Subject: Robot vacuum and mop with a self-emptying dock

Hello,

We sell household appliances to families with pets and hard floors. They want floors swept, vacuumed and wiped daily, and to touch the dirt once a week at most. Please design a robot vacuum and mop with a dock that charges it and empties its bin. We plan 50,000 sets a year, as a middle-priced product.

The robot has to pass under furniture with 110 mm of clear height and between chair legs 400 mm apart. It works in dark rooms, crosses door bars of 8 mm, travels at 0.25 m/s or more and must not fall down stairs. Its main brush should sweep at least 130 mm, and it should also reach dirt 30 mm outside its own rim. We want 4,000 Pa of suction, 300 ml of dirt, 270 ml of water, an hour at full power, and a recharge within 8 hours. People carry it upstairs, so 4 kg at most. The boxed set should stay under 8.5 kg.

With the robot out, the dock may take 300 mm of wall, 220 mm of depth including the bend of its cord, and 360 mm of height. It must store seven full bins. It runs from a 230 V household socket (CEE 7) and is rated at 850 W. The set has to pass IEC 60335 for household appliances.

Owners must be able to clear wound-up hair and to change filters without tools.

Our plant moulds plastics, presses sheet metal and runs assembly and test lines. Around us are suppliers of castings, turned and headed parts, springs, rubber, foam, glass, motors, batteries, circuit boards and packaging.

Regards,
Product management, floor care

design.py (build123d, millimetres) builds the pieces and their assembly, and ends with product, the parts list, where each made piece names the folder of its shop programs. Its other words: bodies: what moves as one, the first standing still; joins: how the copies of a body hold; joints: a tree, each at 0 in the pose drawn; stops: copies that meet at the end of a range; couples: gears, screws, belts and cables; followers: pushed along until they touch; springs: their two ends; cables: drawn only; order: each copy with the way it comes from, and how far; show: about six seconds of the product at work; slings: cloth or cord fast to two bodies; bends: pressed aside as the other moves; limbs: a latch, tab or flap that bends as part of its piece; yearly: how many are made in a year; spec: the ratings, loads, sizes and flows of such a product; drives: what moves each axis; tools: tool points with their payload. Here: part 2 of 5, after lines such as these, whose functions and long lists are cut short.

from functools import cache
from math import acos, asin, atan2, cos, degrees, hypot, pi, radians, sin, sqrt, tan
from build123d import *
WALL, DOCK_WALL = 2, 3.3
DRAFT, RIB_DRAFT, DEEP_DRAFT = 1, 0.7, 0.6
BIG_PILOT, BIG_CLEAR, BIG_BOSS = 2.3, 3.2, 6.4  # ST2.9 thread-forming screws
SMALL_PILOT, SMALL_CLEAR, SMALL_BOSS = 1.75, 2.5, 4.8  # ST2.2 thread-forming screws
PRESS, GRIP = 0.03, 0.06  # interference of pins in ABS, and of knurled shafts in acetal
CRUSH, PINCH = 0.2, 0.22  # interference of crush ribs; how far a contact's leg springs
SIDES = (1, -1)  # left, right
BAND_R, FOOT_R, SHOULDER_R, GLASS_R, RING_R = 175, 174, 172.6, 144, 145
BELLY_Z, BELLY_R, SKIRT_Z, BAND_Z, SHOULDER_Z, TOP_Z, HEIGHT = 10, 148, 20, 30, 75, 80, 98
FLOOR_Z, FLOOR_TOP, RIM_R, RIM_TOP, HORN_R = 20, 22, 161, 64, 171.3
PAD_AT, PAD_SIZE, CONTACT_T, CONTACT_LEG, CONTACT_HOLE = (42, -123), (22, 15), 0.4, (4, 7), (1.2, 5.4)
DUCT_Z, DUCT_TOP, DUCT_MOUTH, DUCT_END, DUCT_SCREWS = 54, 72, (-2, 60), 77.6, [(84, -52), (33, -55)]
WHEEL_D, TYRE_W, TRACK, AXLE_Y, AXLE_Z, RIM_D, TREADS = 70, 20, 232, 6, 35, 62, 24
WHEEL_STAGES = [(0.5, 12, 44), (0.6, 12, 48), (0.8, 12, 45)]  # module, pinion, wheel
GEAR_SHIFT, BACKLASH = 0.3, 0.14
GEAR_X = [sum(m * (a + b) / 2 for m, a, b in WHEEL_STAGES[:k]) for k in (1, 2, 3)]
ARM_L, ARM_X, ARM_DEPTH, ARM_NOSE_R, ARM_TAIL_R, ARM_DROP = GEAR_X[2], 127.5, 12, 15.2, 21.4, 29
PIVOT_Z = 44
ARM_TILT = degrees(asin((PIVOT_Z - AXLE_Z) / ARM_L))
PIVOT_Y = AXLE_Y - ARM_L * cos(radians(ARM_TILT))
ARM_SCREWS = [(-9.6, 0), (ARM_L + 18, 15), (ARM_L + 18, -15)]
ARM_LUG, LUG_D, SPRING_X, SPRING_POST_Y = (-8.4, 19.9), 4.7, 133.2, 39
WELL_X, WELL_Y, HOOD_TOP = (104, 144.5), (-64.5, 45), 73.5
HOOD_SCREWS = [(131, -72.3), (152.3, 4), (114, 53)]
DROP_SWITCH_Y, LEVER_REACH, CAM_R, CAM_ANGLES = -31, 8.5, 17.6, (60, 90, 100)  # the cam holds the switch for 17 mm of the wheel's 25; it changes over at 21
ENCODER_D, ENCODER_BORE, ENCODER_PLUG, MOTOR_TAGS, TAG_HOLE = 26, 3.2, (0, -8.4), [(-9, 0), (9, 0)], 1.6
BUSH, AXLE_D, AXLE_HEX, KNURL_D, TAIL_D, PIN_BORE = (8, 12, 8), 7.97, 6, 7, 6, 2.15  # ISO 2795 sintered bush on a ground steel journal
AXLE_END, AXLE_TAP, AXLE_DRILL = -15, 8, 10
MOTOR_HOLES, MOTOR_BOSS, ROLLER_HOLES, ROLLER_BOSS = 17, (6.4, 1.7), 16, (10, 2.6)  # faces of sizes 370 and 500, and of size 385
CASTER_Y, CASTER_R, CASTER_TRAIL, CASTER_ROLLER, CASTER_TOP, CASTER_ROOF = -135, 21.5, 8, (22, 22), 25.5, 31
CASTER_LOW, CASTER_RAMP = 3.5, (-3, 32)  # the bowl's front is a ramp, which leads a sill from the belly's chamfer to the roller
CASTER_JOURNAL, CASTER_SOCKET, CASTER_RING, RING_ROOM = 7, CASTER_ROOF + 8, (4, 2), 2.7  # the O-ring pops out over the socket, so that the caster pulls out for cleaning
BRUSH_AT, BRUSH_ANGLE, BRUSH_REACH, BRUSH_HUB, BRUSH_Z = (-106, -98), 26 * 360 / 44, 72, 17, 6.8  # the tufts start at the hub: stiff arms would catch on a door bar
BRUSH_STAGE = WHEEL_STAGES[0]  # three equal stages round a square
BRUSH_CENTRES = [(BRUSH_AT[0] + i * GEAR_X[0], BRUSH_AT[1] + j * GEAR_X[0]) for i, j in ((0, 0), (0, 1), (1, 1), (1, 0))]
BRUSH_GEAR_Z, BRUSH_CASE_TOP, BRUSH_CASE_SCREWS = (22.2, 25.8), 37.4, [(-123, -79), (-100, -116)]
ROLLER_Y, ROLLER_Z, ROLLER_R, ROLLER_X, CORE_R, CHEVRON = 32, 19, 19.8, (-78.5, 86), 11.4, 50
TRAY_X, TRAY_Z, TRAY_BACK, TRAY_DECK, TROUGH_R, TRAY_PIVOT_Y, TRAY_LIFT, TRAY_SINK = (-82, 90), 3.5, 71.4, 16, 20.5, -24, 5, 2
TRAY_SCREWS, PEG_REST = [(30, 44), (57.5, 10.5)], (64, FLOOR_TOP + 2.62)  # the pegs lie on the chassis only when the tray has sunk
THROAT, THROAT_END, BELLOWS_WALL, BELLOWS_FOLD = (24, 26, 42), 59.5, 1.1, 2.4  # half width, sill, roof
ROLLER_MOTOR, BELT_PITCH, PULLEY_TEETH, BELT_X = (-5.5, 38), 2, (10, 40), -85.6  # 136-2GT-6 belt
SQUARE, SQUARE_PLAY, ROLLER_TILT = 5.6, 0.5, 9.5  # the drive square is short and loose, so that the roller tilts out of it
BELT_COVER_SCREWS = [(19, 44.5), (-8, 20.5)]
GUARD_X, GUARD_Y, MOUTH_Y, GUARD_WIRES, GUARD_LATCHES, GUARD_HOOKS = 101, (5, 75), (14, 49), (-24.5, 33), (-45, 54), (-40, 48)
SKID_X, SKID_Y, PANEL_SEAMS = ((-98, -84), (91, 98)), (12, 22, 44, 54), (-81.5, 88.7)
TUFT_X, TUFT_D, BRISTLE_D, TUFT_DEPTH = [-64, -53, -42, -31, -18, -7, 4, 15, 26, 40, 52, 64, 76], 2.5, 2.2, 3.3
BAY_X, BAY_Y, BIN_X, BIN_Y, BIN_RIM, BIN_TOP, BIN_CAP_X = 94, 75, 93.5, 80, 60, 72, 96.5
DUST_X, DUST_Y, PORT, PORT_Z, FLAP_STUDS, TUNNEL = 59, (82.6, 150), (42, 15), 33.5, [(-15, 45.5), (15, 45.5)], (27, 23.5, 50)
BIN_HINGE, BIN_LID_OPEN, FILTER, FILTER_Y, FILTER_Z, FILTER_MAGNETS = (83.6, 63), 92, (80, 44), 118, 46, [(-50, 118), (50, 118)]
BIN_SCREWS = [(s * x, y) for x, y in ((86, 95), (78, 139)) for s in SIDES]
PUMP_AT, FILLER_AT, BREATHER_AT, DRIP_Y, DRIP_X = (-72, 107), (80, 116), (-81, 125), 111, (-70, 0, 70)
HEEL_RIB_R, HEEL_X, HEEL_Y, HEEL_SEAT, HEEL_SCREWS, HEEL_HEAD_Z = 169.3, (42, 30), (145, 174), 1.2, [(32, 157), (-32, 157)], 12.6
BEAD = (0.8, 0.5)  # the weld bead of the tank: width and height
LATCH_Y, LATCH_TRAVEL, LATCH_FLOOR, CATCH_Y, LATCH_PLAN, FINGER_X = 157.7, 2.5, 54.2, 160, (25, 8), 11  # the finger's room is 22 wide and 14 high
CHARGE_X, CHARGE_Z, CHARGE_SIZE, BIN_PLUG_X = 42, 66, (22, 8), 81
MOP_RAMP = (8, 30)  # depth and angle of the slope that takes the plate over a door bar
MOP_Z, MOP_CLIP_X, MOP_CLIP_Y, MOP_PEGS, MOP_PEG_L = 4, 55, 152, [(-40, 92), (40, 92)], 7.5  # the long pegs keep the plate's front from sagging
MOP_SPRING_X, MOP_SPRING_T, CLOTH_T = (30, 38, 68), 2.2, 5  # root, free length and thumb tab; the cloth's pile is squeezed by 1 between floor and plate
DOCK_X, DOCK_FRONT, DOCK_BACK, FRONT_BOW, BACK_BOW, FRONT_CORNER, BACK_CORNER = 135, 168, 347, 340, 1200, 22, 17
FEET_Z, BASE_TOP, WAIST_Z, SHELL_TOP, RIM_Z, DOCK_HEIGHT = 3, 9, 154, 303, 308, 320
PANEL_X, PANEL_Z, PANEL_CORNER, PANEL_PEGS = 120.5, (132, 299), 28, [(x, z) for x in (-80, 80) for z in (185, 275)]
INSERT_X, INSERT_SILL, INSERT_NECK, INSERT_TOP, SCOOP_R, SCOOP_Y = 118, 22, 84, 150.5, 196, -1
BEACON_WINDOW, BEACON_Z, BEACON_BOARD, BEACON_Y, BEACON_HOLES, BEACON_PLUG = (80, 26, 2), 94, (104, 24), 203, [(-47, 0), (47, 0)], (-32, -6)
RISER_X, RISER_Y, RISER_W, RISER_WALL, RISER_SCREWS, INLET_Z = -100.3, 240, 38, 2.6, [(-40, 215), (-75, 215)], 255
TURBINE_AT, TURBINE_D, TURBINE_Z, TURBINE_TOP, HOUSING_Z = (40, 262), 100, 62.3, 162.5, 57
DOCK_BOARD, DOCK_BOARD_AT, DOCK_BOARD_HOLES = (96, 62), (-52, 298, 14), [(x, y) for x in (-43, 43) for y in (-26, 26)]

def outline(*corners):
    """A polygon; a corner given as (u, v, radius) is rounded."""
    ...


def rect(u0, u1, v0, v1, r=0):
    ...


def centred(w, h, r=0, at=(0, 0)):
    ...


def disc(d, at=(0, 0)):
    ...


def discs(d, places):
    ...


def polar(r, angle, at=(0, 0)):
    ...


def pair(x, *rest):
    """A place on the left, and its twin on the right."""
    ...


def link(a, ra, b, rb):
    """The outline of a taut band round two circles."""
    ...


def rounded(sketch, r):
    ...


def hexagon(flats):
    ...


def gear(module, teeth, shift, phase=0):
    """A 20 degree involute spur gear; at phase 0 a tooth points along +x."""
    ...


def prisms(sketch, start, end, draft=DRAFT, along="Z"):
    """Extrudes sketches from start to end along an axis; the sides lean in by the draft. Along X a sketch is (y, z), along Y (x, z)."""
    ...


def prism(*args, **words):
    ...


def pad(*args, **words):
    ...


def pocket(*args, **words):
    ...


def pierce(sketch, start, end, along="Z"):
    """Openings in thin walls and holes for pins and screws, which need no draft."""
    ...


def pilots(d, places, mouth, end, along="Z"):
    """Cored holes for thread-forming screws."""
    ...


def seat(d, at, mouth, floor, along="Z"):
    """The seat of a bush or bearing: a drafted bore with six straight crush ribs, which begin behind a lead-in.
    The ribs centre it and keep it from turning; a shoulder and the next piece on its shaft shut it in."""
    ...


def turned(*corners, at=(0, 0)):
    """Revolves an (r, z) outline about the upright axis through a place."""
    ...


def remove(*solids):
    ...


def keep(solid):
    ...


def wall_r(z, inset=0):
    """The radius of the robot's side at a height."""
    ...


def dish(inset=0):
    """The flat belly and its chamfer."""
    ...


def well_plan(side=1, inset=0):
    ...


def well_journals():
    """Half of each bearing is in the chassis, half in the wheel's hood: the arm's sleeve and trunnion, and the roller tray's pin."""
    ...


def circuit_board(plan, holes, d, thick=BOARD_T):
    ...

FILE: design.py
@cache
def make_encoder_board():
    with BuildPart() as part:
        pad(disc(ENCODER_D), 0, 1, 0)
        pierce([disc(ENCODER_BORE)] + discs(TAG_HOLE, MOTOR_TAGS), 0, 1)
    return part.part


@cache
def make_dock_board():
    return circuit_board(centred(*DOCK_BOARD, 3), DOCK_BOARD_HOLES, BIG_CLEAR)


@cache
def make_beacon_board():
    return circuit_board(centred(*BEACON_BOARD, 3), BEACON_HOLES, BIG_CLEAR)


# ================================================================ wheel modules: z runs outward from the arm's inner face, x from pivot to axle
def arm_plan(inset=0):
    return link((0, 0), ARM_NOSE_R - inset, (ARM_L, 0), ARM_TAIL_R - inset)


def arm_ears(inset=0):
    return [link(at, 2.7 - inset, (ARM_L + 0.85 * (at[0] - ARM_L), 0.85 * at[1]), 2.7 - inset) for at in ARM_SCREWS[1:]]


HEEL_R, HEEL_DEPTH = 3, 15  # at full drop the heel meets the well's front wall, this far below the pivot
HEEL_REACH = WELL_Y[0] + HEEL_DEPTH * tan(radians(DEEP_DRAFT)) + HEEL_R - PIVOT_Y
ARM_HEEL = polar(hypot(HEEL_REACH, HEEL_DEPTH), degrees(atan2(-HEEL_DEPTH, HEEL_REACH)) + ARM_TILT + ARM_DROP)
GEAR_PINS = [(x, 0) for x in GEAR_X[:2]]  # each is shut in between two blind holes


@cache
def make_left_arm():
    """The gear case that carries the wheel."""
    with BuildPart() as part:
        pad([arm_plan(), link((0, 0), 7, ARM_HEEL, HEEL_R)] + arm_ears(), 0, ARM_DEPTH)
        pocket(link([0.84 * v for v in ARM_HEEL], 1.8, ARM_HEEL, 1.2), ARM_DEPTH, WALL)
        pad(link((0, 0), 9, ARM_LUG, 3.4), 0, WALL, 0)
        pad(link((0, 0), 9, ARM_LUG, 3.4) - link((0, 0), 7.2, ARM_LUG, 1.6), 0, -7)
        pad(disc(LUG_D, ARM_LUG), 1, ARM_DEPTH + WALL, 0.55)
        pocket(arm_plan(1.8) - link(ARM_SCREWS[0], 2.3, (-20, 0), 2.3), ARM_DEPTH, WALL)
        pad(disc(31), 0, WELL_X[0] + 0.5 - ARM_X)
        pad(disc(28.5), WELL_X[0] + 0.5 - ARM_X, WELL_X[0] - 2.3 - ARM_X)
        pad(disc(16, (ARM_L, 0)), 0, -BUSH[2])
        pad(discs(5, GEAR_PINS), 0, -2.2, 0)
        pocket(disc(25.3), WELL_X[0] - 2.3 - ARM_X, 0, RIB_DRAFT)
        seat(BUSH[1], (ARM_L, 0), -BUSH[2], 0)
        pierce([disc(6.6), disc(9, (ARM_L, 0))] + discs(BIG_CLEAR, [(0, s * MOTOR_HOLES / 2) for s in SIDES]), 0, WALL)
        pierce(discs(2 - PRESS, GEAR_PINS), -1, WALL)
        pilots(SMALL_PILOT, ARM_SCREWS, ARM_DEPTH, ARM_DEPTH - 7)
    return part.part


@cache
def make_right_arm():
    with BuildPart() as part:
        add(mirror(make_left_arm(), Plane.XZ, mode=Mode.PRIVATE))
    return part.part


def switch_cam(side):
    """A track about the pivot for the drop switch's lever, with a ramp at its end. The cover has one for each hand."""
    start, end, foot = (side * a for a in CAM_ANGLES)
    return disc(2 * CAM_R) & outline((0, 0), polar(2 * CAM_R, start), polar(2 * CAM_R, end), polar(CAM_R, end), polar(ARM_NOSE_R - 0.3, foot))


@cache
def make_arm_cover():
    top = ARM_DEPTH + WALL
    with BuildPart() as part:
        pad([arm_plan(0.2)] + arm_ears(0.2) + [switch_cam(s) for s in SIDES], ARM_DEPTH, top, 0)
        pad(disc(12), top, WELL_X[1] - 0.5 - ARM_X, 0)
        pad(disc(8), top + 2, WELL_X[1] + 2.5 - ARM_X, 0.55)
        pad(discs(5, GEAR_PINS) + [disc(10, (ARM_L, 0))], top, top + 1, 0)
        pocket(disc(4.6), ARM_DEPTH, top + 4)
        pierce(discs(2.05, GEAR_PINS), ARM_DEPTH, top - 0.5)
        pierce([disc(TAIL_D + 0.2, (ARM_L, 0))] + discs(SMALL_CLEAR, ARM_SCREWS), ARM_DEPTH, top + 1)
    return part.part


def pinion(stage):
    return gear(stage[0], stage[1], GEAR_SHIFT)


def gearwheel(stage):
    """Turned so that a gap faces the pinion that drives it."""
    return gear(stage[0], stage[2], -GEAR_SHIFT, 0.5 * (stage[2] % 2 == 0))


def web(stage, hub, low, high):
    """Cores a wheel out from both faces."""
    ring = disc(stage[0] * (stage[2] - 3.1) - 3.2) - disc(hub)
    remove(*prisms(ring, low, (low + high) / 2 - 1, 0), *prisms(ring, high, (low + high) / 2 + 1, 0))


@cache
def make_motor_pinion():
    with BuildPart() as part:
        pad(pinion(WHEEL_STAGES[0]), 0, 4, 0)
        pierce(disc(2 - GRIP), 0, 4)
    return part.part


@cache
def make_first_gear():
    with BuildPart() as part:
        pad(disc(4.4), 2.2, 2.8, 0)
        pad(gearwheel(WHEEL_STAGES[0]), 2.8, 5.8, 0)
        pad(pinion(WHEEL_STAGES[1]), 5.8, ARM_DEPTH - 0.2, 0)
        pierce(disc(PIN_BORE), 0, ARM_DEPTH)
    return part.part


@cache
def make_second_gear():
    with BuildPart() as part:
        pad(gearwheel(WHEEL_STAGES[1]), 7.2, 11.2, 0)
        web(WHEEL_STAGES[1], 12.4, 7.2, 11.2)
        pad(pinion(WHEEL_STAGES[2]), 2.2, 7.2, 0)
        pad(disc(5), 11.2, ARM_DEPTH - 0.2, 0)
        pierce(disc(PIN_BORE), 0, ARM_DEPTH)
    return part.part


AXLE_NECK, AXLE_SHOULDER = -BUSH[2] - 0.3, 2.4


@cache
def make_axle_gear():
    with BuildPart() as part:
        pad(gearwheel(WHEEL_STAGES[2]), AXLE_SHOULDER, 6.9, 0)
        web(WHEEL_STAGES[2], KNURL_D + 4.4, AXLE_SHOULDER, 6.9)
        pad(disc(KNURL_D + 4), 6.9, ARM_DEPTH - 0.2)
        pierce(disc(KNURL_D - GRIP), AXLE_SHOULDER, ARM_DEPTH)
    return part.part


def shaft(end, neck, shoulder, *rest):
    """A hexagon with an M3 hole, a ground journal, and the (r, z) outline from its shoulder on."""
    with BuildPart() as part:
        pad(hexagon(AXLE_HEX), end, neck, 0)
        add(turned((0, neck), (AXLE_D / 2 - 0.3, neck), (AXLE_D / 2, neck + 0.3), (AXLE_D / 2, shoulder), *rest))
        remove(turned((0, end), (1.5, end), (1.5, end + AXLE_TAP), (1.25, end + AXLE_TAP), (1.25, end + AXLE_DRILL), (0, end + AXLE_DRILL + 0.75)))
    return part.part


AXLE_TAIL = [(KNURL_D / 2, AXLE_SHOULDER), (KNURL_D / 2, ARM_DEPTH - 0.7), (TAIL_D / 2, ARM_DEPTH - 0.2), (TAIL_D / 2, ARM_DEPTH + 2.4), (TAIL_D / 2 - 0.4, ARM_DEPTH + 2.8), (0, ARM_DEPTH + 2.8)]


@cache
def make_wheel_axle():
    return shaft(AXLE_END, AXLE_NECK, AXLE_SHOULDER, *AXLE_TAIL)


WHEEL_IN, WHEEL_OUT = TRACK / 2 - TYRE_W / 2 - ARM_X, TRACK / 2 + TYRE_W / 2 - ARM_X
WHEEL_MID = (WHEEL_IN + WHEEL_OUT) / 2


def rim_profile():
    """The outside of the rim, with the bead that keys the tyre."""
    r = RIM_D / 2
    return [(r - 0.2, WHEEL_IN), (r, WHEEL_MID - 1.2), (r + 1, WHEEL_MID - 1), (r + 1, WHEEL_MID + 1), (r, WHEEL_MID + 1.2), (r - 0.2, WHEEL_OUT)]


@cache
def make_wheel():
    r = RIM_D / 2 - WALL
    with BuildPart() as part:
        add(turned((0, -17), (r - 0.3, -17), (r - 0.2, WHEEL_IN), *rim_profile(), (r, WHEEL_OUT), (r - 0.25, -15), (6, -15), (5.85, -BUSH[2] - 0.3), (0, -BUSH[2] - 0.3)))
        pad([rect(5, r, -0.8, 0.8).rotate(Axis.Z, 30 + 60 * k) for k in range(6)], -15.5, -9.5)
        pocket(hexagon(AXLE_HEX + 0.18), AXLE_NECK, AXLE_END, 0.55)
        pierce(disc(BIG_CLEAR), -17, -15)
    return part.part


@cache
def make_tyre():
    r = WHEEL_D / 2
    with BuildPart() as part:
        add(turned(*rim_profile()[::-1], (r - 1.2, WHEEL_IN), (r - 0.15, WHEEL_IN + 1), (r, WHEEL_MID), (r - 0.15, WHEEL_OUT - 1), (r - 1.2, WHEEL_OUT)))
        # two staggered rows of blocks; a whole block stands on the floor
        grooves = lambda phase: [rect(r - 1.6, r + 1, -1.3, 1.3).rotate(Axis.Z, ARM_TILT + 360 * (k + phase) / TREADS) for k in range(TREADS)]
        remove(*prisms(grooves(0.25), WHEEL_IN, WHEEL_MID), *prisms(grooves(0.75), WHEEL_OUT, WHEEL_MID))
    return part.part


def arm_point(x, y, drop=0):
    """Where a point of the left arm lies, as (y, z)."""
    return polar(hypot(x, y), degrees(atan2(y, x)) - ARM_TILT - drop, (PIVOT_Y, PIVOT_Z))


LUG_AT, EAR_AT = arm_point(*ARM_LUG), arm_point(*ARM_SCREWS[1])
SWITCH_SIZE, SWITCH_X = (5.8, 12.8, 6.5), 141  # subminiature microswitch
SPRING_SLOT = (SPRING_X - 4.4, SPRING_X + 3.6)


def spring_slot():
    return rect(*SPRING_SLOT, LUG_AT[0] - 3, WELL_Y[1] - 0.6, 0.5)


@cache
def make_left_hood():
    """Closes the wheel's well and its bearings."""
    roof, wall_x = HOOD_TOP - WALL, WELL_X[1] + 0.5
    with BuildPart() as part:
        pad(well_plan(1, -WALL), PIVOT_Z, HOOD_TOP)
        pad([link(at, 3.4, (min(at[0], WELL_X[1]), min(max(at[1], WELL_Y[0]), WELL_Y[1])), 4.5) for at in HOOD_SCREWS], PIVOT_Z, PIVOT_Z + WALL, 0)
        pocket(well_plan(), PIVOT_Z, roof)
        remove(*[prism(hole, x - 3, x + 3, 0, "X") for hole, x in well_journals()])
        pad(rect(138.3, wall_x, EAR_AT[0] - 1.2, EAR_AT[0] + 1.2), roof + 0.5, EAR_AT[1] + 2.52, DEEP_DRAFT)
        pad(rect(SWITCH_X - 4.1, wall_x, DROP_SWITCH_Y - 7.8, DROP_SWITCH_Y + 7.8), roof + 0.5, roof - 3, 0)
        pierce(centred(SWITCH_SIZE[0] + 0.15, SWITCH_SIZE[1] + 0.15, at=(SWITCH_X, DROP_SWITCH_Y)), roof - 3, roof)
        pad([rect(x - 0.9, x + 0.9, SPRING_POST_Y - 4, WELL_Y[1] + 0.5) for x in (SPRING_SLOT[0] - 0.9, SPRING_SLOT[1] + 0.9)], roof + 0.5, LUG_AT[1] - 3.5)
        pierce(spring_slot(), roof, HOOD_TOP)
        pad(disc(LUG_D, (SPRING_POST_Y, LUG_AT[1])), SPRING_SLOT[0] - 0.6, SPRING_SLOT[1] + 0.6, 0, "X")
        pierce(discs(BIG_CLEAR, HOOD_SCREWS), PIVOT_Z, PIVOT_Z + WALL)
    return part.part


@cache
def make_right_hood():
    with BuildPart() as part:
        add(mirror(make_left_hood(), Plane.YZ, mode=Mode.PRIVATE))
    return part.part


# ================================================================ caster
CASTER_AXLE = (CASTER_TRAIL, CASTER_ROLLER[0] / 2)


def caster_bowl(inset=0):
    (foot, slope), low = CASTER_RAMP, CASTER_LOW + inset
    ball = turned((0, low), (CASTER_R - 0.4 - inset, low, 9 - inset), (CASTER_R - inset, CASTER_TOP), (0, CASTER_TOP))
    knee = (foot + inset * tan(radians(slope / 2)), low)
    return ball - prism(outline(polar(5, -slope, knee), polar(40, 180 - slope, knee), (-40, -5)), -30, 30, 0, "X")


@cache
def make_caster_fork():
    """A ball-shaped bowl with a box for the roller."""
    r, half, top = CASTER_R, CASTER_ROLLER[1] / 2 + 0.4, CASTER_TOP
    with BuildPart() as part:
        add(caster_bowl() - caster_bowl(1.8))
        add(prism(rect(-half - 2.1, half + 2.1, -6.2, r, 1.5), CASTER_LOW, top) & caster_bowl(0.9))
        pocket(rect(-half - 0.1, half + 0.1, -4, r + 2, 0.5), CASTER_LOW - 1, top - WALL, DEEP_DRAFT)
        pad(disc(CASTER_JOURNAL + 3.4), top - 1, CASTER_ROOF - 0.1)
        pad(disc(CASTER_JOURNAL), CASTER_ROOF - 0.1, CASTER_SOCKET + 0.2, 0.55)
        pierce(disc(4 - GRIP), top - WALL, CASTER_ROOF)
        pocket(disc(4.25), CASTER_SOCKET + 0.2, CASTER_ROOF - 0.5, 0.55)
        pierce(disc(3 - GRIP, CASTER_AXLE), -r, r, "X")
    return part.part


@cache
def make_caster_roller():
    r, w = CASTER_ROLLER[0] / 2, CASTER_ROLLER[1] / 2
    with BuildPart() as part:
        side = [(r - 0.4, w / 2, 8), (r - 2, w), (r - 3.8, w), (r - 4, 1), (3.3, 1), (3.1, w), (1.7, w)]
        add(turned((r, 0), *side, (1.58, 0), *[(c[0], -c[1], *c[2:]) for c in side[::-1]]))
    return part.part


STEM_PROFILE = [(0, 0), (1.7, 0), (2, 0.5), (2, 18.4), (3.3, 18.4), (3.3, 19.6), (2.9, 20), (0, 20)]


@cache
def make_caster_stem():
    with BuildPart() as part:
        add(turned(*STEM_PROFILE))
    return part.part


# ================================================================ side brush
@cache
def make_brush_gear():
    with BuildPart() as part:
        pad(pinion(BRUSH_STAGE), 0, 3.8, 0)
        pad(gearwheel(BRUSH_STAGE), 3.8, 6.8, 0)
        pad(disc(4), 6.8, 7.1, 0)
        pierce(disc(PIN_BORE), 0, 7.1)
    return part.part


BRUSH_NECK, OUTPUT_Z = FLOOR_Z - BUSH[2] - 0.3, (FLOOR_TOP + 0.3, FLOOR_TOP + 3.3)
BRUSH_HEAD = [(KNURL_D / 2, OUTPUT_Z[0]), (KNURL_D / 2, OUTPUT_Z[1] - 0.3), (KNURL_D / 2 - 0.3, OUTPUT_Z[1]), (0, OUTPUT_Z[1])]


@cache
def make_brush_shaft():
    return shaft(BRUSH_Z, BRUSH_NECK, OUTPUT_Z[0], *BRUSH_HEAD)


@cache
def make_output_gear():
    with BuildPart() as part:
        pad(gearwheel(BRUSH_STAGE), *OUTPUT_Z, 0)
        pierce(disc(KNURL_D - GRIP), *OUTPUT_Z)
    return part.part


@cache
def make_brush_case():
    """Covers the gears and carries the motor.."""
    (x0, y0), _, (x1, y1), motor = BRUSH_CENTRES
    plan = lambda r: rect(x0 - r, x1 + r, y0 - r, y1 + r, r)
    roof = BRUSH_CASE_TOP - WALL
    with BuildPart() as part:
        pad(plan(13.7), FLOOR_TOP, BRUSH_CASE_TOP)
        pad([link(at, 2.8, near, 6) for at, near in zip(BRUSH_CASE_SCREWS, ((x0, y1), (x0 + 7, y0)))], FLOOR_TOP, FLOOR_TOP + WALL, 0)
        pocket(plan(12.1), FLOOR_TOP, roof)
        for at, z in zip(BRUSH_CENTRES[1:3], BRUSH_GEAR_Z):
            pad(disc(4.4, at), roof + 0.5, z + 7.3)
        pierce(discs(2.05, BRUSH_CENTRES[1:3]), BRUSH_GEAR_Z[0] + 7, roof - 1)
        pierce([disc(6.6, motor)] + discs(BIG_CLEAR, [(motor[0] + s * MOTOR_HOLES / 2, motor[1]) for s in SIDES]), roof, BRUSH_CASE_TOP)
        pierce(discs(SMALL_CLEAR, BRUSH_CASE_SCREWS), FLOOR_TOP, FLOOR_TOP + WALL)
    return part.part


TUFT_ROOT = BRUSH_HUB - 11


def brush_blank():
    with BuildPart() as part:
        # the underside is a slope that rises past a door bar of 8 mm
        add(turned((0, BRUSH_Z - WALL), (4, BRUSH_Z - WALL), (4.2, 2.8), (6, 2.8), (BRUSH_HUB, BRUSH_Z + 1.6), (BRUSH_HUB, BRUSH_Z + 2.3), (6, BRUSH_Z + 2.3), (5.9, FLOOR_Z - BUSH[2] - 0.3), (0, FLOOR_Z - BUSH[2] - 0.3)))
        pocket(hexagon(AXLE_HEX + 0.16), BRUSH_NECK, BRUSH_Z, 0.55)
        pierce(disc(BIG_CLEAR), 0, BRUSH_Z)
    return part.part


@cache
def make_side_brush():
    with BuildPart() as part:
        add(brush_blank())
        hole = turned((0, TUFT_ROOT - 0.75), (TUFT_D / 2, TUFT_ROOT), (TUFT_D / 2, BRUSH_HUB + 1), (0, BRUSH_HUB + 1))
        remove(*[hole.moved(Rot(0, 0, a) * Pos(0, 0, BRUSH_Z) * Rot(0, 90, 0)) for a in (0, 120, 240)])
    return part.part


# ================================================================ main roller: z runs along it, from the driven end
CORE_L, CORE_NECK = ROLLER_X[1] - ROLLER_X[0], 9
CORE_MID, CORE_BORE = CORE_L / 2, (7, 5.4)
LONG_TUFT, SHORT_TUFT = 12.8, 12  # the core tapers, so the tufts on its thin half are longer
LONG_X, SHORT_X = TUFT_X[:7], TUFT_X[7:]


def core_r(z):
    return CORE_R - (CORE_L - z) * tan(radians(DEEP_DRAFT))


def chevron(z):
    """The angle by which blades and tufts lead at a place along the roller: the ends strike first, and herd the dirt to the middle."""
    return CHEVRON * (abs(z - CORE_MID) / CORE_MID - 0.5)


def tuft_places(columns=TUFT_X):
    return [Pos(0, 0, z) * Rot(0, 0, row + chevron(z)) * Rot(0, 90, 0) * Pos(0, 0, core_r(z) - TUFT_DEPTH) for row in (90, 270) for z in (x - ROLLER_X[0] for x in columns)]


def core_skin():
    return [(5.8, 0), (6, CORE_NECK - 2), (core_r(CORE_NECK - 2), CORE_NECK - 2), (CORE_R, CORE_L)]


def core_room(play=0):
    return turned((0, 0), *[(r + play, z) for r, z in core_skin()], (0, CORE_L))


def core_blank():
    with BuildPart() as part:
        add(turned((0, 0), *core_skin(), (CORE_BORE[0] + 0.6, CORE_L), (CORE_BORE[0] + 0.5, CORE_L - 6), (CORE_BORE[0], CORE_L - 6.5), (CORE_BORE[1], CORE_NECK + 1), (0, CORE_NECK + 1)))
        seat(16, (0, 0), CORE_L, CORE_L - 5)
        pocket(centred(SQUARE + SQUARE_PLAY, SQUARE + SQUARE_PLAY, 0.4), 0, CORE_NECK - 1)
    return part.part


@cache
def make_roller_core():
    with BuildPart() as part:
        add(core_blank())
        hole = turned((0, -0.3 * BRISTLE_D), (BRISTLE_D / 2, 0), (BRISTLE_D / 2, 6), (0, 6))  # blind: the tuft's anchor is driven down onto its floor
        remove(*[hole.moved(place) for place in tuft_places()])
    return part.part


def twisted(sketch, start, end):
    stations = [start + (end - start) * k / 6 for k in range(7)]
    return Solid.make_loft([sketch.outer_wire().moved(Pos(0, 0, z) * Rot(0, 0, chevron(z))) for z in stations])


@cache
def make_roller_blades():
    """Two rubber chevrons, tied by rings and notched where the guard's bars pass."""
    wires = [x - ROLLER_X[0] for x in GUARD_WIRES]
    blade = outline((CORE_R - 2.4, -1), (ROLLER_R, -0.5), (ROLLER_R, 0.5), (CORE_R - 2.4, 1))
    with BuildPart() as part:
        add([prism(disc(2 * core_r(z) + 3), z - 1.2, z + 1.2, 0) for z in wires + [CORE_NECK, CORE_L - 2]])
        for end in (CORE_NECK, CORE_L - 2):
            add([twisted(blade.rotate(Axis.Z, a), CORE_MID, end) for a in (0, 180)])
        remove(*[turned((core_r(z) + 2, z - 2), (25, z - 2), (25, z + 2), (core_r(z) + 2, z + 2)) for z in wires])
        remove(core_room())
    return part.part

@cache
def make_roller_cap():
    """Holds the idle bearing; it lies in a slot of the tray's end, and the guard keeps it there."""
    with BuildPart() as part:
        pad(rect(-7, 7, TRAY_Z + 0.1 - ROLLER_Z, 7, 2), 0.8, 3.8, 0)
        pad(disc(10.4), 0.8, 0, 0)
        pad(disc(8 + PRESS / 2), 0, -5, 0)
        pocket(disc(4.4), 3.8, -3.2)
    return part.part


def trough(r):
    return outline((ROLLER_Y - r - 0.3, TRAY_Z), (ROLLER_Y + r + 0.3, TRAY_Z), (ROLLER_Y + r - 0.35, ROLLER_Z + r, r - 0.6), (ROLLER_Y - r + 0.35, ROLLER_Z + r, r - 0.6))


def throat_window():
    return rect(-THROAT[0], THROAT[0], THROAT[1], THROAT[2], 3)


HOOK_Y, HOOK_Z, LATCH_HOOK_Y = 7.7, 14, 65
FLANGE_TOP = PIVOT_Z + (DUCT_Z - PIVOT_Z - (THROAT_END - 0.4 - TRAY_PIVOT_Y) * sin(radians(TRAY_LIFT))) / cos(radians(TRAY_LIFT))  # meets the duct at full lift


@cache
def make_roller_tray():
    x0, x1 = TRAY_X
    hollow, notch = (ROLLER_Y + TROUGH_R + 2.6, TRAY_BACK - WALL), THROAT[0] + 7
    with BuildPart() as part:
        pad(trough(TROUGH_R + WALL), x0, x1, 0, "X")
        pad(rect(x0 - 2, x1 + 2, ROLLER_Y, TRAY_BACK) - rect(-notch, notch, THROAT_END, 90), TRAY_Z, TRAY_DECK, DEEP_DRAFT)
        pad(rect(-THROAT[0] - 2.6, THROAT[0] + 2.6, ROLLER_Y, THROAT_END - 1), TRAY_Z, THROAT[2] + WALL, DEEP_DRAFT)
        pad(rect(-THROAT[0] - 6, THROAT[0] + 6, THROAT_END - 2.6, THROAT_END), TRAY_Z, FLANGE_TOP, DEEP_DRAFT)
        pad([centred(20, 6.4, at=(x, TRAY_SCREWS[0][0])) for x in TRAY_X], ROLLER_Z + 18, TRAY_SCREWS[0][1] + 3)
        pad([rect(x - 6, x + 6, HOOK_Y - 0.08, ROLLER_Y) for x in GUARD_HOOKS], TRAY_Z, HOOK_Z, DEEP_DRAFT)
        keep(prism(rect(x0, x1, 0, 100), 0, 60, 0))
        pierce(trough(TROUGH_R), x0, x1, "X")
        pocket(rect(x0 + 9, x1 - 9, *hollow) - rect(-notch - WALL, notch + WALL, THROAT_END - WALL, 90), TRAY_Z, TRAY_DECK - WALL)
        pocket([rect(x0 - 2, x0 + 10, hollow[0] + 6, hollow[1]), rect(x1 - 10, x1 + 2, hollow[0] + 6, hollow[1])], TRAY_Z, TRAY_DECK - WALL)
        pocket(rect(-THROAT[0], THROAT[0], hollow[0], THROAT_END - WALL), TRAY_Z, THROAT[1] - WALL)
        pocket(throat_window(), THROAT_END, ROLLER_Y + 6, DEEP_DRAFT, "Y")
        pierce([rect(x - 7.1, x + 7.1, LATCH_HOOK_Y - 0.02, LATCH_HOOK_Y + 3.2) for x in GUARD_LATCHES], TRAY_DECK - WALL, TRAY_DECK)
        pilots(BIG_PILOT, TRAY_SCREWS, x0, x0 + 8.5, "X")
        pilots(BIG_PILOT, TRAY_SCREWS, x1, x1 - 8.5, "X")
    return part.part


ROLLER_AT, TRAY_PIVOT = (ROLLER_Y, ROLLER_Z), (TRAY_PIVOT_Y, PIVOT_Z)
PEG_REACH = (PEG_REST[0] - TRAY_PIVOT_Y, PEG_REST[1] - PIVOT_Z)
TRAY_REST = polar(hypot(*PEG_REACH), degrees(atan2(PEG_REACH[1], PEG_REACH[0])) + TRAY_SINK, TRAY_PIVOT)
BELT_WAY = degrees(atan2(ROLLER_Z - ROLLER_MOTOR[1], ROLLER_Y - ROLLER_MOTOR[0]))


def tray_end(side, arm):
    """An end wall of the tray, with the arm and pin that it floats on and the peg that ends its fall."""
    face = TRAY_X[side > 0]
    back = face + side * WALL
    plan = trough(TROUGH_R + WALL) + rect(ROLLER_Y, TRAY_BACK, TRAY_Z, TRAY_DECK) + link(ROLLER_AT, 8, TRAY_SCREWS[0], 3.6) + link((54, 14), 7, TRAY_REST, 3.6) + arm
    pad(plan, face, back, 0, "X")
    pad(disc(8, TRAY_PIVOT), back, side * (WELL_X[0] - 2.5), DRAFT, "X")
    pad(disc(5, TRAY_PIVOT), side * (WELL_X[0] - 2.5), side * (WELL_X[0] + 0.5), 0, "X")
    pad(disc(5.3, TRAY_REST), back, side * 100, DEEP_DRAFT, "X")
    pocket(disc(4, TRAY_PIVOT), face, side * (WELL_X[0] - 4.5), DRAFT, "X")
    pierce(discs(BIG_CLEAR, TRAY_SCREWS), face, back, "X")


@cache
def make_idle_end():
    with BuildPart() as part:
        tray_end(1, link((24, 30), 9, TRAY_PIVOT, 5))
        pad(rect(ROLLER_Y - 9, ROLLER_Y + 9, TRAY_Z, ROLLER_Z + 9) - rect(ROLLER_Y - 7.15, ROLLER_Y + 7.15, 0, ROLLER_Z + 7.1), TRAY_X[1], TRAY_X[1] - 3, 0, "X")
    return part.part


ROLLER_MOTOR_SCREWS = [polar(ROLLER_HOLES / 2, BELT_WAY + a, ROLLER_MOTOR) for a in (90, -90)]  # their play sets the belt


@cache
def make_drive_end():
    face = TRAY_X[0]
    with BuildPart() as part:
        tray_end(-1, link(ROLLER_AT, 15.4, ROLLER_MOTOR, 14.5) + link(ROLLER_MOTOR, 9, TRAY_PIVOT, 5) + [link(at, 2.8, (12, 30), 6) for at in BELT_COVER_SCREWS])
        pad(disc(20, ROLLER_AT), face, face + 3, DRAFT, "X")
        pad(disc(20, ROLLER_AT), face, face - 3, DRAFT, "X")
        pad(discs(SMALL_BOSS, BELT_COVER_SCREWS), face, face + 3, DRAFT, "X")
        seat(16, ROLLER_AT, face - 3, face + 2, "X")
        pocket([disc(13.8, ROLLER_AT), disc(ROLLER_BOSS[0] + 0.4, ROLLER_MOTOR)] + discs(BIG_CLEAR + 0.1, ROLLER_MOTOR_SCREWS), face - WALL, face + 3, DRAFT, "X")
        pilots(SMALL_PILOT, BELT_COVER_SCREWS, face - WALL, face + 4, "X")
    return part.part


@cache
def make_belt_cover():
    rim = TRAY_X[0] - WALL
    with BuildPart() as part:
        pad(link(ROLLER_AT, 15.4, ROLLER_MOTOR, 13.5), rim, rim - 12, DRAFT, "X")
        pad([link(at, 2.8, (12, 30), 5) for at in BELT_COVER_SCREWS], rim, rim - WALL, 0, "X")
        pocket(link(ROLLER_AT, 14.1, ROLLER_MOTOR, 12.1), rim, rim - 10, DRAFT, "X")
        pierce([disc(5.2, ROLLER_AT)], rim, rim - 12, "X")
        pierce(discs(SMALL_CLEAR, BELT_COVER_SCREWS), rim, rim - WALL, "X")
    return part.part


def pulley_r(teeth):
    return teeth * BELT_PITCH / (2 * pi) - 0.25


def pulley(teeth):
    """GT2 grooves."""
    r = pulley_r(teeth)
    return disc(2 * r) - [link(polar(r - 0.2, 360 * k / teeth), 0.55, polar(r + 1, 360 * k / teeth), 0.7) for k in range(teeth)]


@cache
def make_motor_pulley():
    with BuildPart() as part:
        pad(pulley(PULLEY_TEETH[0]), 0, 7, 0)
        pad(disc(9), 0, -0.9, 0)
        pierce(disc(2.3 - GRIP), -1, 7)
    return part.part


@cache
def make_roller_pulley():
    with BuildPart() as part:
        pad(pulley(PULLEY_TEETH[1]), 0, 7, 0)
        pad(disc(27), 7, 7.9, 0)
        pocket(disc(20.4) - disc(10), 0, 6)
        pad(disc(5), 7.9, 10.4, 0)
        pad(disc(10), 0, -0.6, 0)
        pad(disc(8 + PRESS / 2), -0.6, -5.6, 0)
        pad(centred(SQUARE, SQUARE), -5.6, -10)
        pad(centred(SQUARE - 0.16, SQUARE - 0.16), -10, -13, 12)
        pocket(disc(3), 10.4, -8, 0.55)
    return part.part


def snap_hook(x, y, way, width, foot, catch, thick=1.4):
    """An upright arm with its face at y and a barb that looks along way."""
    profile = [(-thick, foot), (-0.15, foot), (0, catch), (0.8, catch), (0.8, catch + 0.6), (-0.3, catch + 3), (0.25 - thick, catch + 3)]
    return prism(outline(*[(y + way * u, z) for u, z in profile]), x - width / 2, x + width / 2, 0, "X")


def hook_window(x, y, way, width, depth=1.6):
    return rect(x - width / 2 - 0.5, x + width / 2 + 0.5, *sorted((y - way * 0.15, y + way * depth)))


GUARD_SNAPS = [(x, HOOK_Y, 1, 10, TRAY_Z - 1, HOOK_Z + 0.1) for x in GUARD_HOOKS] + [(x, LATCH_HOOK_Y, -1, 14, TRAY_Z - 1, TRAY_DECK + 0.1) for x in GUARD_LATCHES]


@cache
def make_roller_guard():
    low = TRAY_Z - WALL
    with BuildPart() as part:
        pad(rect(-GUARD_X, GUARD_X, *GUARD_Y, 3), TRAY_Z, low)
        chamfer(part.edges().group_by(Axis.Z)[0], 1)
        mouth = rect(ROLLER_X[0] - 0.5, ROLLER_X[1] + 0.5, *MOUTH_Y, 2) - [rect(x - 1, x + 1, 0, 60) for x in GUARD_WIRES]
        pierce([mouth] + [rect(x - 12, x + 12, LATCH_HOOK_Y - 9, LATCH_HOOK_Y + 0.15) for x in GUARD_LATCHES] + [hook_window(*snap[:4]) for snap in GUARD_SNAPS[:2]], low, TRAY_Z)
        add([snap_hook(*snap[:4], low + 0.5, snap[5]) for snap in GUARD_SNAPS])
        # the tray rides on two skids; seams part the end panels, and frame the latches
        runner = prism(outline((SKID_Y[0], low), (SKID_Y[1], 0), (SKID_Y[2], 0), (SKID_Y[3], low)), -GUARD_X, GUARD_X, 0, "X")
        add([runner & side for side in prisms([rect(*span, *GUARD_Y) for span in SKID_X], low, -1, 10)])
        frames = [rect(x - 14.2, x + 14.2, LATCH_HOOK_Y - 10.2, LATCH_HOOK_Y + 7.5) - rect(x - 13.2, x + 13.2, LATCH_HOOK_Y - 11, LATCH_HOOK_Y + 6.5) for x in GUARD_LATCHES]
        pierce([rect(x - 0.5, x + 0.5, GUARD_Y[0] + 2, GUARD_Y[1] - 2) for x in PANEL_SEAMS] + frames, low, low + 0.4)
    return part.part


BELLOWS_Y = (THROAT_END - 0.4, BAY_Y - 0.1)


def bellows(wall):
    """The sleeve's inside, or with its wall the outside: two folds between the flanges."""
    (front, back), ring = BELLOWS_Y, lambda grow: centred(2 * (THROAT[0] + grow), THROAT[2] - THROAT[1] + 2 * grow, 3 + grow, (0, sum(THROAT[1:]) / 2))
    stations = [(front, 0)] + [(front + 1.8 + (back - front - 3.6) * k / 4, BELLOWS_FOLD * (k % 2)) for k in range(5)] + [(back, 0)]
    return Solid.make_loft([ring(fold + wall).outer_wire().moved(Plane.XZ.offset(-y).location) for y, fold in stations], ruled=True)


@cache
def make_tray_seal():
    """A soft rubber bellows, stuck to the tray and to the bay's wall: it keeps the suction path shut as the tray floats.."""
    front, back = BELLOWS_Y
    flange = centred(2 * THROAT[0] + 10, THROAT[2] - THROAT[1] + 10, 8, (0, sum(THROAT[1:]) / 2))
    with BuildPart() as part:
        add(bellows(BELLOWS_WALL))
        pad(flange, front, front + 1, 0, "Y")
        pad(flange, back, back - 1, 0, "Y")
        remove(bellows(0))
    return part.part


# ================================================================ bin and tank but for its underside
def bin_block(low, high, inset=0, half_width=BIN_X):
    """The bin's plan between two heights: its back is part of the robot's side."""
    sides = prism(rect(inset - half_width, half_width - inset, BIN_Y + inset + (low - SKIRT_Z) * 0.01, 200, 3 - inset / 2), low, high, DEEP_DRAFT)
    return sides & turned((0, low), (wall_r(low, inset), low), (wall_r(high, inset), high), (0, high))


def port_window():
    return centred(*PORT, 3, (0, PORT_Z))


def tunnel_outline():
    return rect(-TUNNEL[0], TUNNEL[0], TUNNEL[1], TUNNEL[2], 2)


PUMP_PORTS = [(PUMP_AT[0], PUMP_AT[1] + s * 4) for s in SIDES]


def gallery(r):
    return link((PUMP_AT[0], DRIP_Y), r, (DRIP_X[2], DRIP_Y), r)


def weld_beads():
    """They run round the pan's rim and round its gallery, and melt into grooves of the body."""
    (width, high), rim = BEAD, lambda inset: rect(inset - BIN_X, BIN_X - inset, BIN_Y + inset, 200, 3 - inset / 2) & disc(2 * (FOOT_R - inset))
    return prisms([rim(1 - width / 2) - rim(1 + width / 2), gallery(2.75 + width / 2) - gallery(2.75 - width / 2)], SKIRT_Z, SKIRT_Z + high, 20)


@cache
def make_bin_body():
    """The dust chamber opens upward; the water tank lies on both sides of it and opens downward, onto the pan.
    The chamber measures 300 ml, of which filter basket, rim seal and flap take about 62 ml; the tank holds 270 ml."""
    floor, roof = SKIRT_Z + WALL, BIN_RIM - WALL
    with BuildPart() as part:
        add(bin_block(SKIRT_Z, BIN_RIM))
        dry = rect(-DUST_X - 1.6, DUST_X + 1.6, 70, DUST_Y[1] + 1.6) + rect(-TUNNEL[0] - 2, TUNNEL[0] + 2, 140, 190) + link(PUMP_AT, 9.6, (-DUST_X, PUMP_AT[1]), 9.6)
        dry += link((DUST_X, DRIP_Y), 3.8, (DRIP_X[2], DRIP_Y), 3.8)  # the roof of the pan's gallery
        remove(bin_block(SKIRT_Z, roof, WALL) - prism(dry, SKIRT_Z, BIN_RIM, -DEEP_DRAFT))
        pad(disc(17, FILLER_AT), BIN_RIM, BIN_TOP - 4)
        pad(discs(SMALL_BOSS + 0.4, BIN_SCREWS), BIN_RIM, BIN_TOP - 6)
        pad([rect(*sorted((s * (DUST_X + 4), s * (DUST_X + 6))), BIN_HINGE[0] - 1.5, BIN_HINGE[0] + 1.5) for s in SIDES], BIN_RIM, BIN_HINGE[1] - 2.1, 0)
        pump_well = link(PUMP_AT, 8, (-DUST_X, PUMP_AT[1]), 8) & rect(-BIN_X, -DUST_X - 1.6, BIN_Y, 190)
        pocket([dust_plan(), pump_well, link((DUST_X + 3.8, DRIP_Y), 2.2, (DRIP_X[2], DRIP_Y), 2.2)], BIN_RIM, floor, DEEP_DRAFT)
        pocket([centred(LATCH_PLAN[0] + 0.6, LATCH_PLAN[1] + 0.6, 1, (0, LATCH_Y)), rect(-FINGER_X, FINGER_X, LATCH_Y, 180)], BIN_RIM, LATCH_FLOOR)
        pocket([centred(12.4, 14.2, 1, at) for at in pair(20.6, 161)], BIN_RIM, TUNNEL[2] + WALL)
        pad(disc(3.2, (0, LATCH_Y)), LATCH_FLOOR, LATCH_FLOOR + 2.5, 0)
        pocket(tunnel_outline(), 176, DUST_Y[1] + WALL, DEEP_DRAFT, "Y")
        for y0, y1 in ((BIN_Y - 1, DUST_Y[0] + 1), (DUST_Y[1] - 1, DUST_Y[1] + 3)):
            pierce([port_window()] + discs(3, FLAP_STUDS), y0, y1, "Y")
        pierce(discs(4.8, FLAP_STUDS), BIN_Y - 1, BIN_Y + 0.72, "Y")
        pocket(disc(13.6, FILLER_AT), BIN_TOP - 4, roof)
        pad(disc(6, PUMP_PORTS[1]), SKIRT_Z, BELLY_Z + WALL + 1)  # the pump draws from the bottom of the pan
        pocket(discs(3.15, PUMP_PORTS[1:]), floor, BELLY_Z + WALL + 1, 0.55)
        pierce(disc(3.1, PUMP_PORTS[0]), SKIRT_Z, floor)
        pierce(disc(5, BREATHER_AT), roof, BIN_RIM)
        pilots(SMALL_PILOT, BIN_SCREWS, BIN_TOP - 6, BIN_RIM - 0.5)
        remove(*weld_beads())
    return part.part


def clip_lugs():
    return [rect(x - 7, x + 7, 132, MOP_CLIP_Y) for x in (-MOP_CLIP_X, MOP_CLIP_X)]


def pan_block(inset=0):
    return prism(rect(inset - BIN_X, BIN_X - inset, BIN_Y + inset, 200, 3 - inset / 2), SKIRT_Z, BELLY_Z - 1)


def pan_body(inset=0):
    return dish(inset) & pan_block(inset)


def heel_plan(inset=0):
    (wide, narrow), (front, back) = HEEL_X, HEEL_Y
    side = [(wide - 1.5 * inset, front + inset, 2 - inset / 2), (narrow - inset, back)]
    return outline(*side, *[(-c[0], *c[1:]) for c in side[::-1]]) & disc(2 * (HEEL_RIB_R - inset))


@cache
def make_bin_heel():
    """The ribbed skid under the emptying port."""
    grid = [rect(x - 0.9, x + 0.9, 140, 180) for x in (-28, -15, 0, 15, 28)] + [rect(-45, 45, y - 0.9, y + 0.9) for y in (153, 162)]
    with BuildPart() as part:
        pad(heel_plan(), BELLY_Z, SKIRT_Z - 1.4)
        pocket((heel_plan(1.8) & rect(-28, 28, 140, 180)) - grid, SKIRT_Z, BELLY_Z)
        pocket((heel_plan(1.8) & rect(-45, 45, 160.8, 180)) - rect(-28.9, 28.9, 140, 180), SKIRT_Z, BELLY_Z + WALL)
        remove(dish() & prism(disc(2 * FOOT_R), BELLY_Z + HEEL_SEAT, SKIRT_Z + 1, 0))
        pocket(discs(4.8, HEEL_SCREWS), BELLY_Z, HEEL_HEAD_Z)
        pierce(discs(SMALL_CLEAR, HEEL_SCREWS), BELLY_Z, SKIRT_Z)
    return part.part


@cache
def make_bin_pan():
    """The tank's bottom, welded to the body round its rim and round the gallery that takes the pump's water to three drip holes."""
    with BuildPart() as part:
        add([pan_body(), prism(disc(2 * FOOT_R), SKIRT_Z, SKIRT_Z - 1.4) & pan_block()])
        # the lugs for the mop's clips, the heel's seat and bosses, and the marks in the chamfer
        pad(clip_lugs(), BELLY_Z + WALL, BELLY_Z, 0)
        remove(pan_body(WALL))
        add([prism(centred(2 * HEEL_X[0] + 4, 13, 2, (0, HEEL_Y[0] + 4.5)), BELLY_Z + 1, BELLY_Z + HEEL_SEAT + WALL) & dish(0.5)] + [boss & dish(0.5) for boss in prisms(discs(SMALL_BOSS + 0.4, HEEL_SCREWS), BELLY_Z, SKIRT_Z + 1)])
        pocket(heel_plan(-0.2), BELLY_Z, BELLY_Z + HEEL_SEAT)
        pilots(SMALL_PILOT, HEEL_SCREWS, HEEL_HEAD_Z, SKIRT_Z - 0.3)
        marks = [centred(4, 12, 1, at) for at in pair(85, 133)] + [centred(4, 4, 1, at) for at in pair(45.5, 137)]
        remove(*[mark - dish(0.5) for mark in prisms(marks, BELLY_Z - 1, SKIRT_Z - 2)])
        pad(gallery(3.6), BELLY_Z + 1, SKIRT_Z)
        pad(discs(7.4, MOP_PEGS), BELLY_Z + 1, BELLY_Z + MOP_PEG_L + 1.9)
        pocket(gallery(2), SKIRT_Z, BELLY_Z + WALL)
        add(weld_beads())
        # lugs that locate it for welding
        lugs = [centred(4, 1.6, at=at) for y in (88, 122) for at in pair(BIN_X - WALL - 1, y)] + [centred(1.6, 4, at=at) for at in pair(80, BIN_Y + WALL + 1)]
        add([lug & pan_body(0.5) for lug in prisms(lugs, BELLY_Z, SKIRT_Z, RIB_DRAFT)])
        pad([centred(2, 1.2, at=at) for y in (88, 122) for at in pair(BIN_X - WALL - 1.15, y)] + [centred(1.2, 2, at=at) for at in pair(80, BIN_Y + WALL + 1.15)], SKIRT_Z, SKIRT_Z + 1.5, 5)
        pierce(discs(1.2, [(x, DRIP_Y) for x in DRIP_X]), BELLY_Z, BELLY_Z + WALL)
        pocket(discs(4.25, MOP_PEGS), BELLY_Z, BELLY_Z + MOP_PEG_L + 0.3, DEEP_DRAFT)
    return part.part


def rear_contact_place(side):
    """On the back of the bin's top, facing the dock's pin."""
    r = wall_r(CHARGE_Z) + CONTACT_T + 0.1
    return Rot(0, 0, -side * degrees(asin(CHARGE_X / (r + 3)))) * Pos(0, r, CHARGE_Z) * Rot(90, 0, 0)


def lid_opening(grow):
    return rect(-DUST_X - 3.4 - grow, DUST_X + 3.4 + grow, 60, DUST_Y[1] + 1.6 + grow, 3 + grow)


def lid_tab(inset=0):
    return rect(18 + inset, 32 - inset, DUST_Y[1], DUST_Y[1] + 4 - inset, 1 - inset)


def finger_notch(grow=0):
    return rect(16 - grow, 34 + grow, DUST_Y[1], DUST_Y[1] + 11 + grow, 1.5 + grow)


def latch_opening(grow=0):
    return rect(-FINGER_X - grow, FINGER_X + grow, CATCH_Y - 4.4 - grow, 180)


@cache
def make_bin_top():
    """A hollow frame round the lid; it rides on the bay's walls and hides latch, pump and wires."""
    roof = BIN_TOP - WALL
    with BuildPart() as part:
        add(bin_block(BIN_RIM, BIN_TOP, 0, BIN_CAP_X))
        remove(bin_block(BIN_RIM, roof, 1.8, BIN_CAP_X) - prism(lid_opening(1.6), BIN_RIM, BIN_TOP, -DRAFT))
        pocket(lid_opening(0.25), BIN_TOP, BIN_RIM)
        pad(discs(8.4, BIN_SCREWS), roof, BIN_TOP - 6)
        pad([rect(*sorted((s * (FINGER_X + 0.2), s * (FINGER_X + 2.2))), LATCH_Y + LATCH_PLAN[1] / 2 + 0.1, 171.6) for s in SIDES], roof, BIN_RIM, 0.55)  # they guide the latch
        pocket(discs(5.2, BIN_SCREWS), BIN_TOP, BIN_TOP - 4)
        pierce(discs(SMALL_CLEAR, BIN_SCREWS) + [disc(21, FILLER_AT)], BIN_TOP - 6, BIN_TOP)
        pocket([latch_opening(), finger_notch()], BIN_TOP, BIN_RIM)
        y, z = BIN_HINGE
        saddle = outline((y - 2.3, BIN_RIM), (y + 2.3, BIN_RIM), (y + 2.15, z + 2.15, 2.1), (y - 2.15, z + 2.15, 2.1))
        remove(*[prism(saddle, s * (DUST_X + 3), s * (DUST_X + 7), 0, "X") for s in SIDES])
        pocket([centred(12.1, 6, at=at) for at in pair(BIN_PLUG_X, BIN_Y + 1)], BIN_RIM, roof, 0.55)
        slits = [centred(1.76, 6, at=(s * (CHARGE_SIZE[0] / 2 - CONTACT_T + 0.8 + PINCH), -2)) for s in SIDES]
        pocket([slit.moved(Pos(0, 0, -CHARGE_Z) * rear_contact_place(side) * Rot(-90, 0, 0)) for side in SIDES for slit in slits], BIN_RIM, CHARGE_Z + 2.1, RIB_DRAFT)
    return part.part


def bin_lid_plan(inset=0):
    return rect(inset - DUST_X - 3, DUST_X + 3 - inset, BIN_Y + 0.6 + inset, DUST_Y[1] + 1.2 - inset, 3 - inset / 2)


def bin_outlet():
    return rect(DUCT_MOUTH[0] + 3, DUCT_MOUTH[1] - 3, BIN_Y - 1, BIN_Y + 4)


@cache
def make_bin_lid():
    """The room over the filter; the air leaves by the notch in its front."""
    y, z = BIN_HINGE
    with BuildPart() as part:
        pad(bin_lid_plan(), z, BIN_TOP)
        pocket(bin_lid_plan(1.8), z, BIN_TOP - WALL)
        pocket(bin_outlet(), z, BIN_TOP - WALL - 0.2)
        for side in SIDES:
            pad(disc(4, BIN_HINGE), side * (DUST_X + 3 - 0.3), side * (DUST_X + 6.5), 0, "X")
        pad(discs(9.5, FILTER_MAGNETS), BIN_TOP - 1, z)
        pad(lid_tab(), BIN_TOP - WALL, BIN_TOP - 0.2, 0)
        pad([centred(1.4, FILTER[1] - 1, at=(x, FILTER_Y)) for x in (-20, 20)], BIN_TOP - 1, z - 2)
        pocket(discs(6.3, FILTER_MAGNETS), z, z + 4.5)
    return part.part


def dust_plan(inset=0):
    return rect(inset - DUST_X, DUST_X - inset, DUST_Y[0] + inset, DUST_Y[1] - inset, max(3 - inset, 1))


def filter_plan(inset=0):
    return centred(FILTER[0] - 2 * inset, FILTER[1] - 2 * inset, 3 - inset, (0, FILTER_Y))


@cache
def make_filter_frame():
    """Shuts the dust chamber; its basket is the pre-filter, and holds the sponge and the pleated filter. Two pairs of magnets locate and keep it under the lid."""
    y, z = BIN_HINGE
    with BuildPart() as part:
        pad(bin_lid_plan(0.3), z, BIN_RIM + 0.1, 0)
        fillet(part.edges().filter_by(Axis.X).group_by(Axis.Z)[0].sort_by(Axis.Y)[0], 2.6)
        pad(filter_plan(-1.6), BIN_RIM + 1, FILTER_Z)
        pocket(filter_plan(-0.1), z, FILTER_Z + 1.5)
        pad(dust_plan(2.9) - dust_plan(4.1), BIN_RIM + 0.1, BIN_RIM - 2.9)
        pocket(discs(6.15, FILTER_MAGNETS), z, z - 1.5)
        pierce([centred(2, 17, at=(x, FILTER_Y + s * 10)) for x in range(-35, 36, 5) for s in SIDES], FILTER_Z, FILTER_Z + 1.5)
    return part.part


@cache
def make_bin_flap():
    """A silicone tongue on two barbed studs: it lies on its seat, and the air lifts it. It is thin only at its hinge, so that suction cannot draw it through the port."""
    with BuildPart() as part:
        pad(rect(-PORT[0] / 2 - 3, PORT[0] / 2 + 3, PORT_Z - PORT[1] / 2 - 1.5, FLAP_STUDS[0][1] + 3.5, 2), 0, 1, 0, "Y")
        pad(centred(PORT[0] + 6, PORT[1] + 1.5, 2, (0, PORT_Z - 0.75)), 1, 3, 5, "Y")
        pad(discs(3.3, FLAP_STUDS), 0, -2.2, 0, "Y")
        pad(discs(4.2, FLAP_STUDS), -2.2, -3, 40, "Y")
    return part.part


@cache
def make_bin_latch():
    """A finger presses its tongue down, so that the blade leaves the shell's catch, and draws the bin out by the lip."""
    low, top = LATCH_FLOOR + LATCH_TRAVEL, BIN_TOP - WALL
    tongue = rect(0.4 - FINGER_X, FINGER_X - 0.4, LATCH_Y, 180) & disc(2 * wall_r(low, 0.4))
    with BuildPart() as part:
        pad(centred(*LATCH_PLAN, 1, (0, LATCH_Y)), low, top, 0.55)
        pad(tongue, low, low + 1.8)
        pad(tongue - disc(2 * wall_r(low, 2)), low, low + 3.3)
        pad([centred(16, 1, at=(0, y)) for y in (165, 167.5)], low + 1.8, low + 2.2, 0)
        pocket(centred(LATCH_PLAN[0] - 3.6, LATCH_PLAN[1] - 2.8, 1, (0, LATCH_Y)), low, top - WALL, 0.55)
        pad(disc(3.2, (0, LATCH_Y)), top - WALL, top - 4.5, 0)
        pad(outline((CATCH_Y - 3.9, top), (CATCH_Y - 0.1, top), (CATCH_Y - 0.25, BIN_TOP + 2.4), (CATCH_Y - 0.9, BIN_TOP + 2.4), (CATCH_Y - 3.7, BIN_TOP - 0.2)), -6, 6, 0, "X")
    return part.part


@cache
def make_fill_plug():
    with BuildPart() as part:
        add(turned((0, 2), (10, 2), (10, 0), (7, 0), (6.9, -5), (6.3, -6), (5, -6), (4.8, 0), (0, 0)))
        pad(centred(12, 2.4, 1), 2, 3.8, 5)
    return part.part


def mop_plan(inset=0):
    return rounded(disc(2 * (BELLY_R + 8 - inset)) & rect(-140, 140, BIN_Y + inset, 200), 8 - inset)


def mop_ramp(lift=0):
    """All that lies under the slope in the plate's front."""
    (depth, slope), low = MOP_RAMP, MOP_Z + lift
    foot = (BIN_Y + depth, low)
    return prism(outline(polar(3, -slope, foot), polar(16, 180 - slope, foot), (BIN_Y - 6, low - 1.5)), -140, 140, 0, "X")


MOP_CLIP_W, MOP_FACE = 10, MOP_CLIP_Y + 0.2


def mop_clip(side):
    """A spring arm along the plate's back, with a thumb tab. Its hook has a 40 degree ramp, so that a pull of about 10 N takes the plate off."""
    (root, free, tab), back, catch = MOP_SPRING_X, MOP_FACE + MOP_SPRING_T, BELLY_Z + WALL - 0.2
    plan = [(root, MOP_FACE - 1.4), (free, MOP_FACE - 1.4), (free, MOP_FACE, 0.6), (tab, MOP_FACE), (tab, back + 5), (tab - WALL, back + 5), (tab - WALL, back, 1), (root, back)]
    hook = [(MOP_FACE, MOP_Z), (MOP_FACE - 0.1, catch + 0.3), (MOP_FACE - 0.7, catch + 1), (MOP_FACE - 0.65, catch + 1.4), (MOP_FACE + 0.4, catch + 3.1), (MOP_FACE + 1.4, catch + 3.1),
            (back - 0.15, BELLY_Z - 0.1), (back - 0.15, MOP_Z)]
    return [prism(outline(*[(side * c[0], *c[1:]) for c in plan]), MOP_Z, BELLY_Z - 0.1), prism(outline(*hook), side * MOP_CLIP_X - MOP_CLIP_W / 2, side * MOP_CLIP_X + MOP_CLIP_W / 2, 0, "X")]


@cache
def make_mop_plate():
    with BuildPart() as part:
        pad(mop_plan(), MOP_Z, BELLY_Z - 0.1)
        add([solid for side in SIDES for solid in mop_clip(side)])
        remove(prism(mop_plan(1.8), BELLY_Z - 0.1, MOP_Z + 1.8) - mop_ramp(2.1))
        pad([disc(8, (x, DRIP_Y)) for x in DRIP_X] + [rect(x - 0.7, x + 0.7, BIN_Y + 1, y) for x, y in ((-90, 126), (-22, 153.5), (22, 153.5), (90, 126))], MOP_Z + 1, BELLY_Z - 0.1)
        pad(discs(4.2, MOP_PEGS), MOP_Z + 1, BELLY_Z + MOP_PEG_L, DEEP_DRAFT)
        pocket([disc(5, (x, DRIP_Y)) for x in DRIP_X], BELLY_Z, MOP_Z)
        remove(mop_ramp())
    return part.part


# ================================================================ dock
def dock_plan(inset=0):
    """Bowed front and back, straight sides, round corners."""
    face = disc(2 * (FRONT_BOW - inset), (0, DOCK_FRONT + FRONT_BOW)) & disc(2 * (BACK_BOW - inset), (0, DOCK_BACK - BACK_BOW)) & rect(inset - DOCK_X, DOCK_X - inset, 0, 500)
    face = face.faces()[0]
    face = face.fillet_2d(FRONT_CORNER - inset, face.vertices().sort_by(Axis.Y)[:2])
    return face.fillet_2d(BACK_CORNER - inset, face.vertices().sort_by(Axis.Y)[-2:])


def lower_body(inset=0, top=WAIST_Z):
    # both shells lean in toward the waist
    return prism(dock_plan(inset + 0.04), BASE_TOP, top, DEEP_DRAFT)


def upper_body(inset=0, low=WAIST_Z):
    return prism(dock_plan(inset), SHELL_TOP, low, DEEP_DRAFT)


def front_bow(inset=0, start=SHELL_TOP, end=BASE_TOP):
    """The curve of the dock's front, carried on all round."""
    return prism(disc(2 * (FRONT_BOW - inset), (0, DOCK_FRONT + FRONT_BOW)), start, end, DEEP_DRAFT)


def insert_outline(grow=0):
    x, sill, neck = INSERT_X + grow, INSERT_SILL - grow, INSERT_NECK + grow
    side = [(neck, 0), (neck, sill), (x, sill, PANEL_CORNER + grow), (x, INSERT_TOP + grow)]
    return outline(*side, *[(-c[0], *c[1:]) for c in side[::-1]])


def insert_window():
    return prism(insert_outline(0.9), DOCK_FRONT - 6, 200, 0.6, "Y")


def dock_vents():
    return [centred(3, 30, 1.4, (x, z)) for x in range(-10, 101, 7) for z in (62, 98)]


def dock_deck_opening():
    """The riser leans on the outer edge of its opening, against the push of its gasket."""
    r = RISER_W / 2
    return [centred(120, 118, 30, TURBINE_AT), rect(RISER_X - r - 0.2, RISER_X + r + 4.5, RISER_Y - r - 4, RISER_Y + r + 4, 3)]
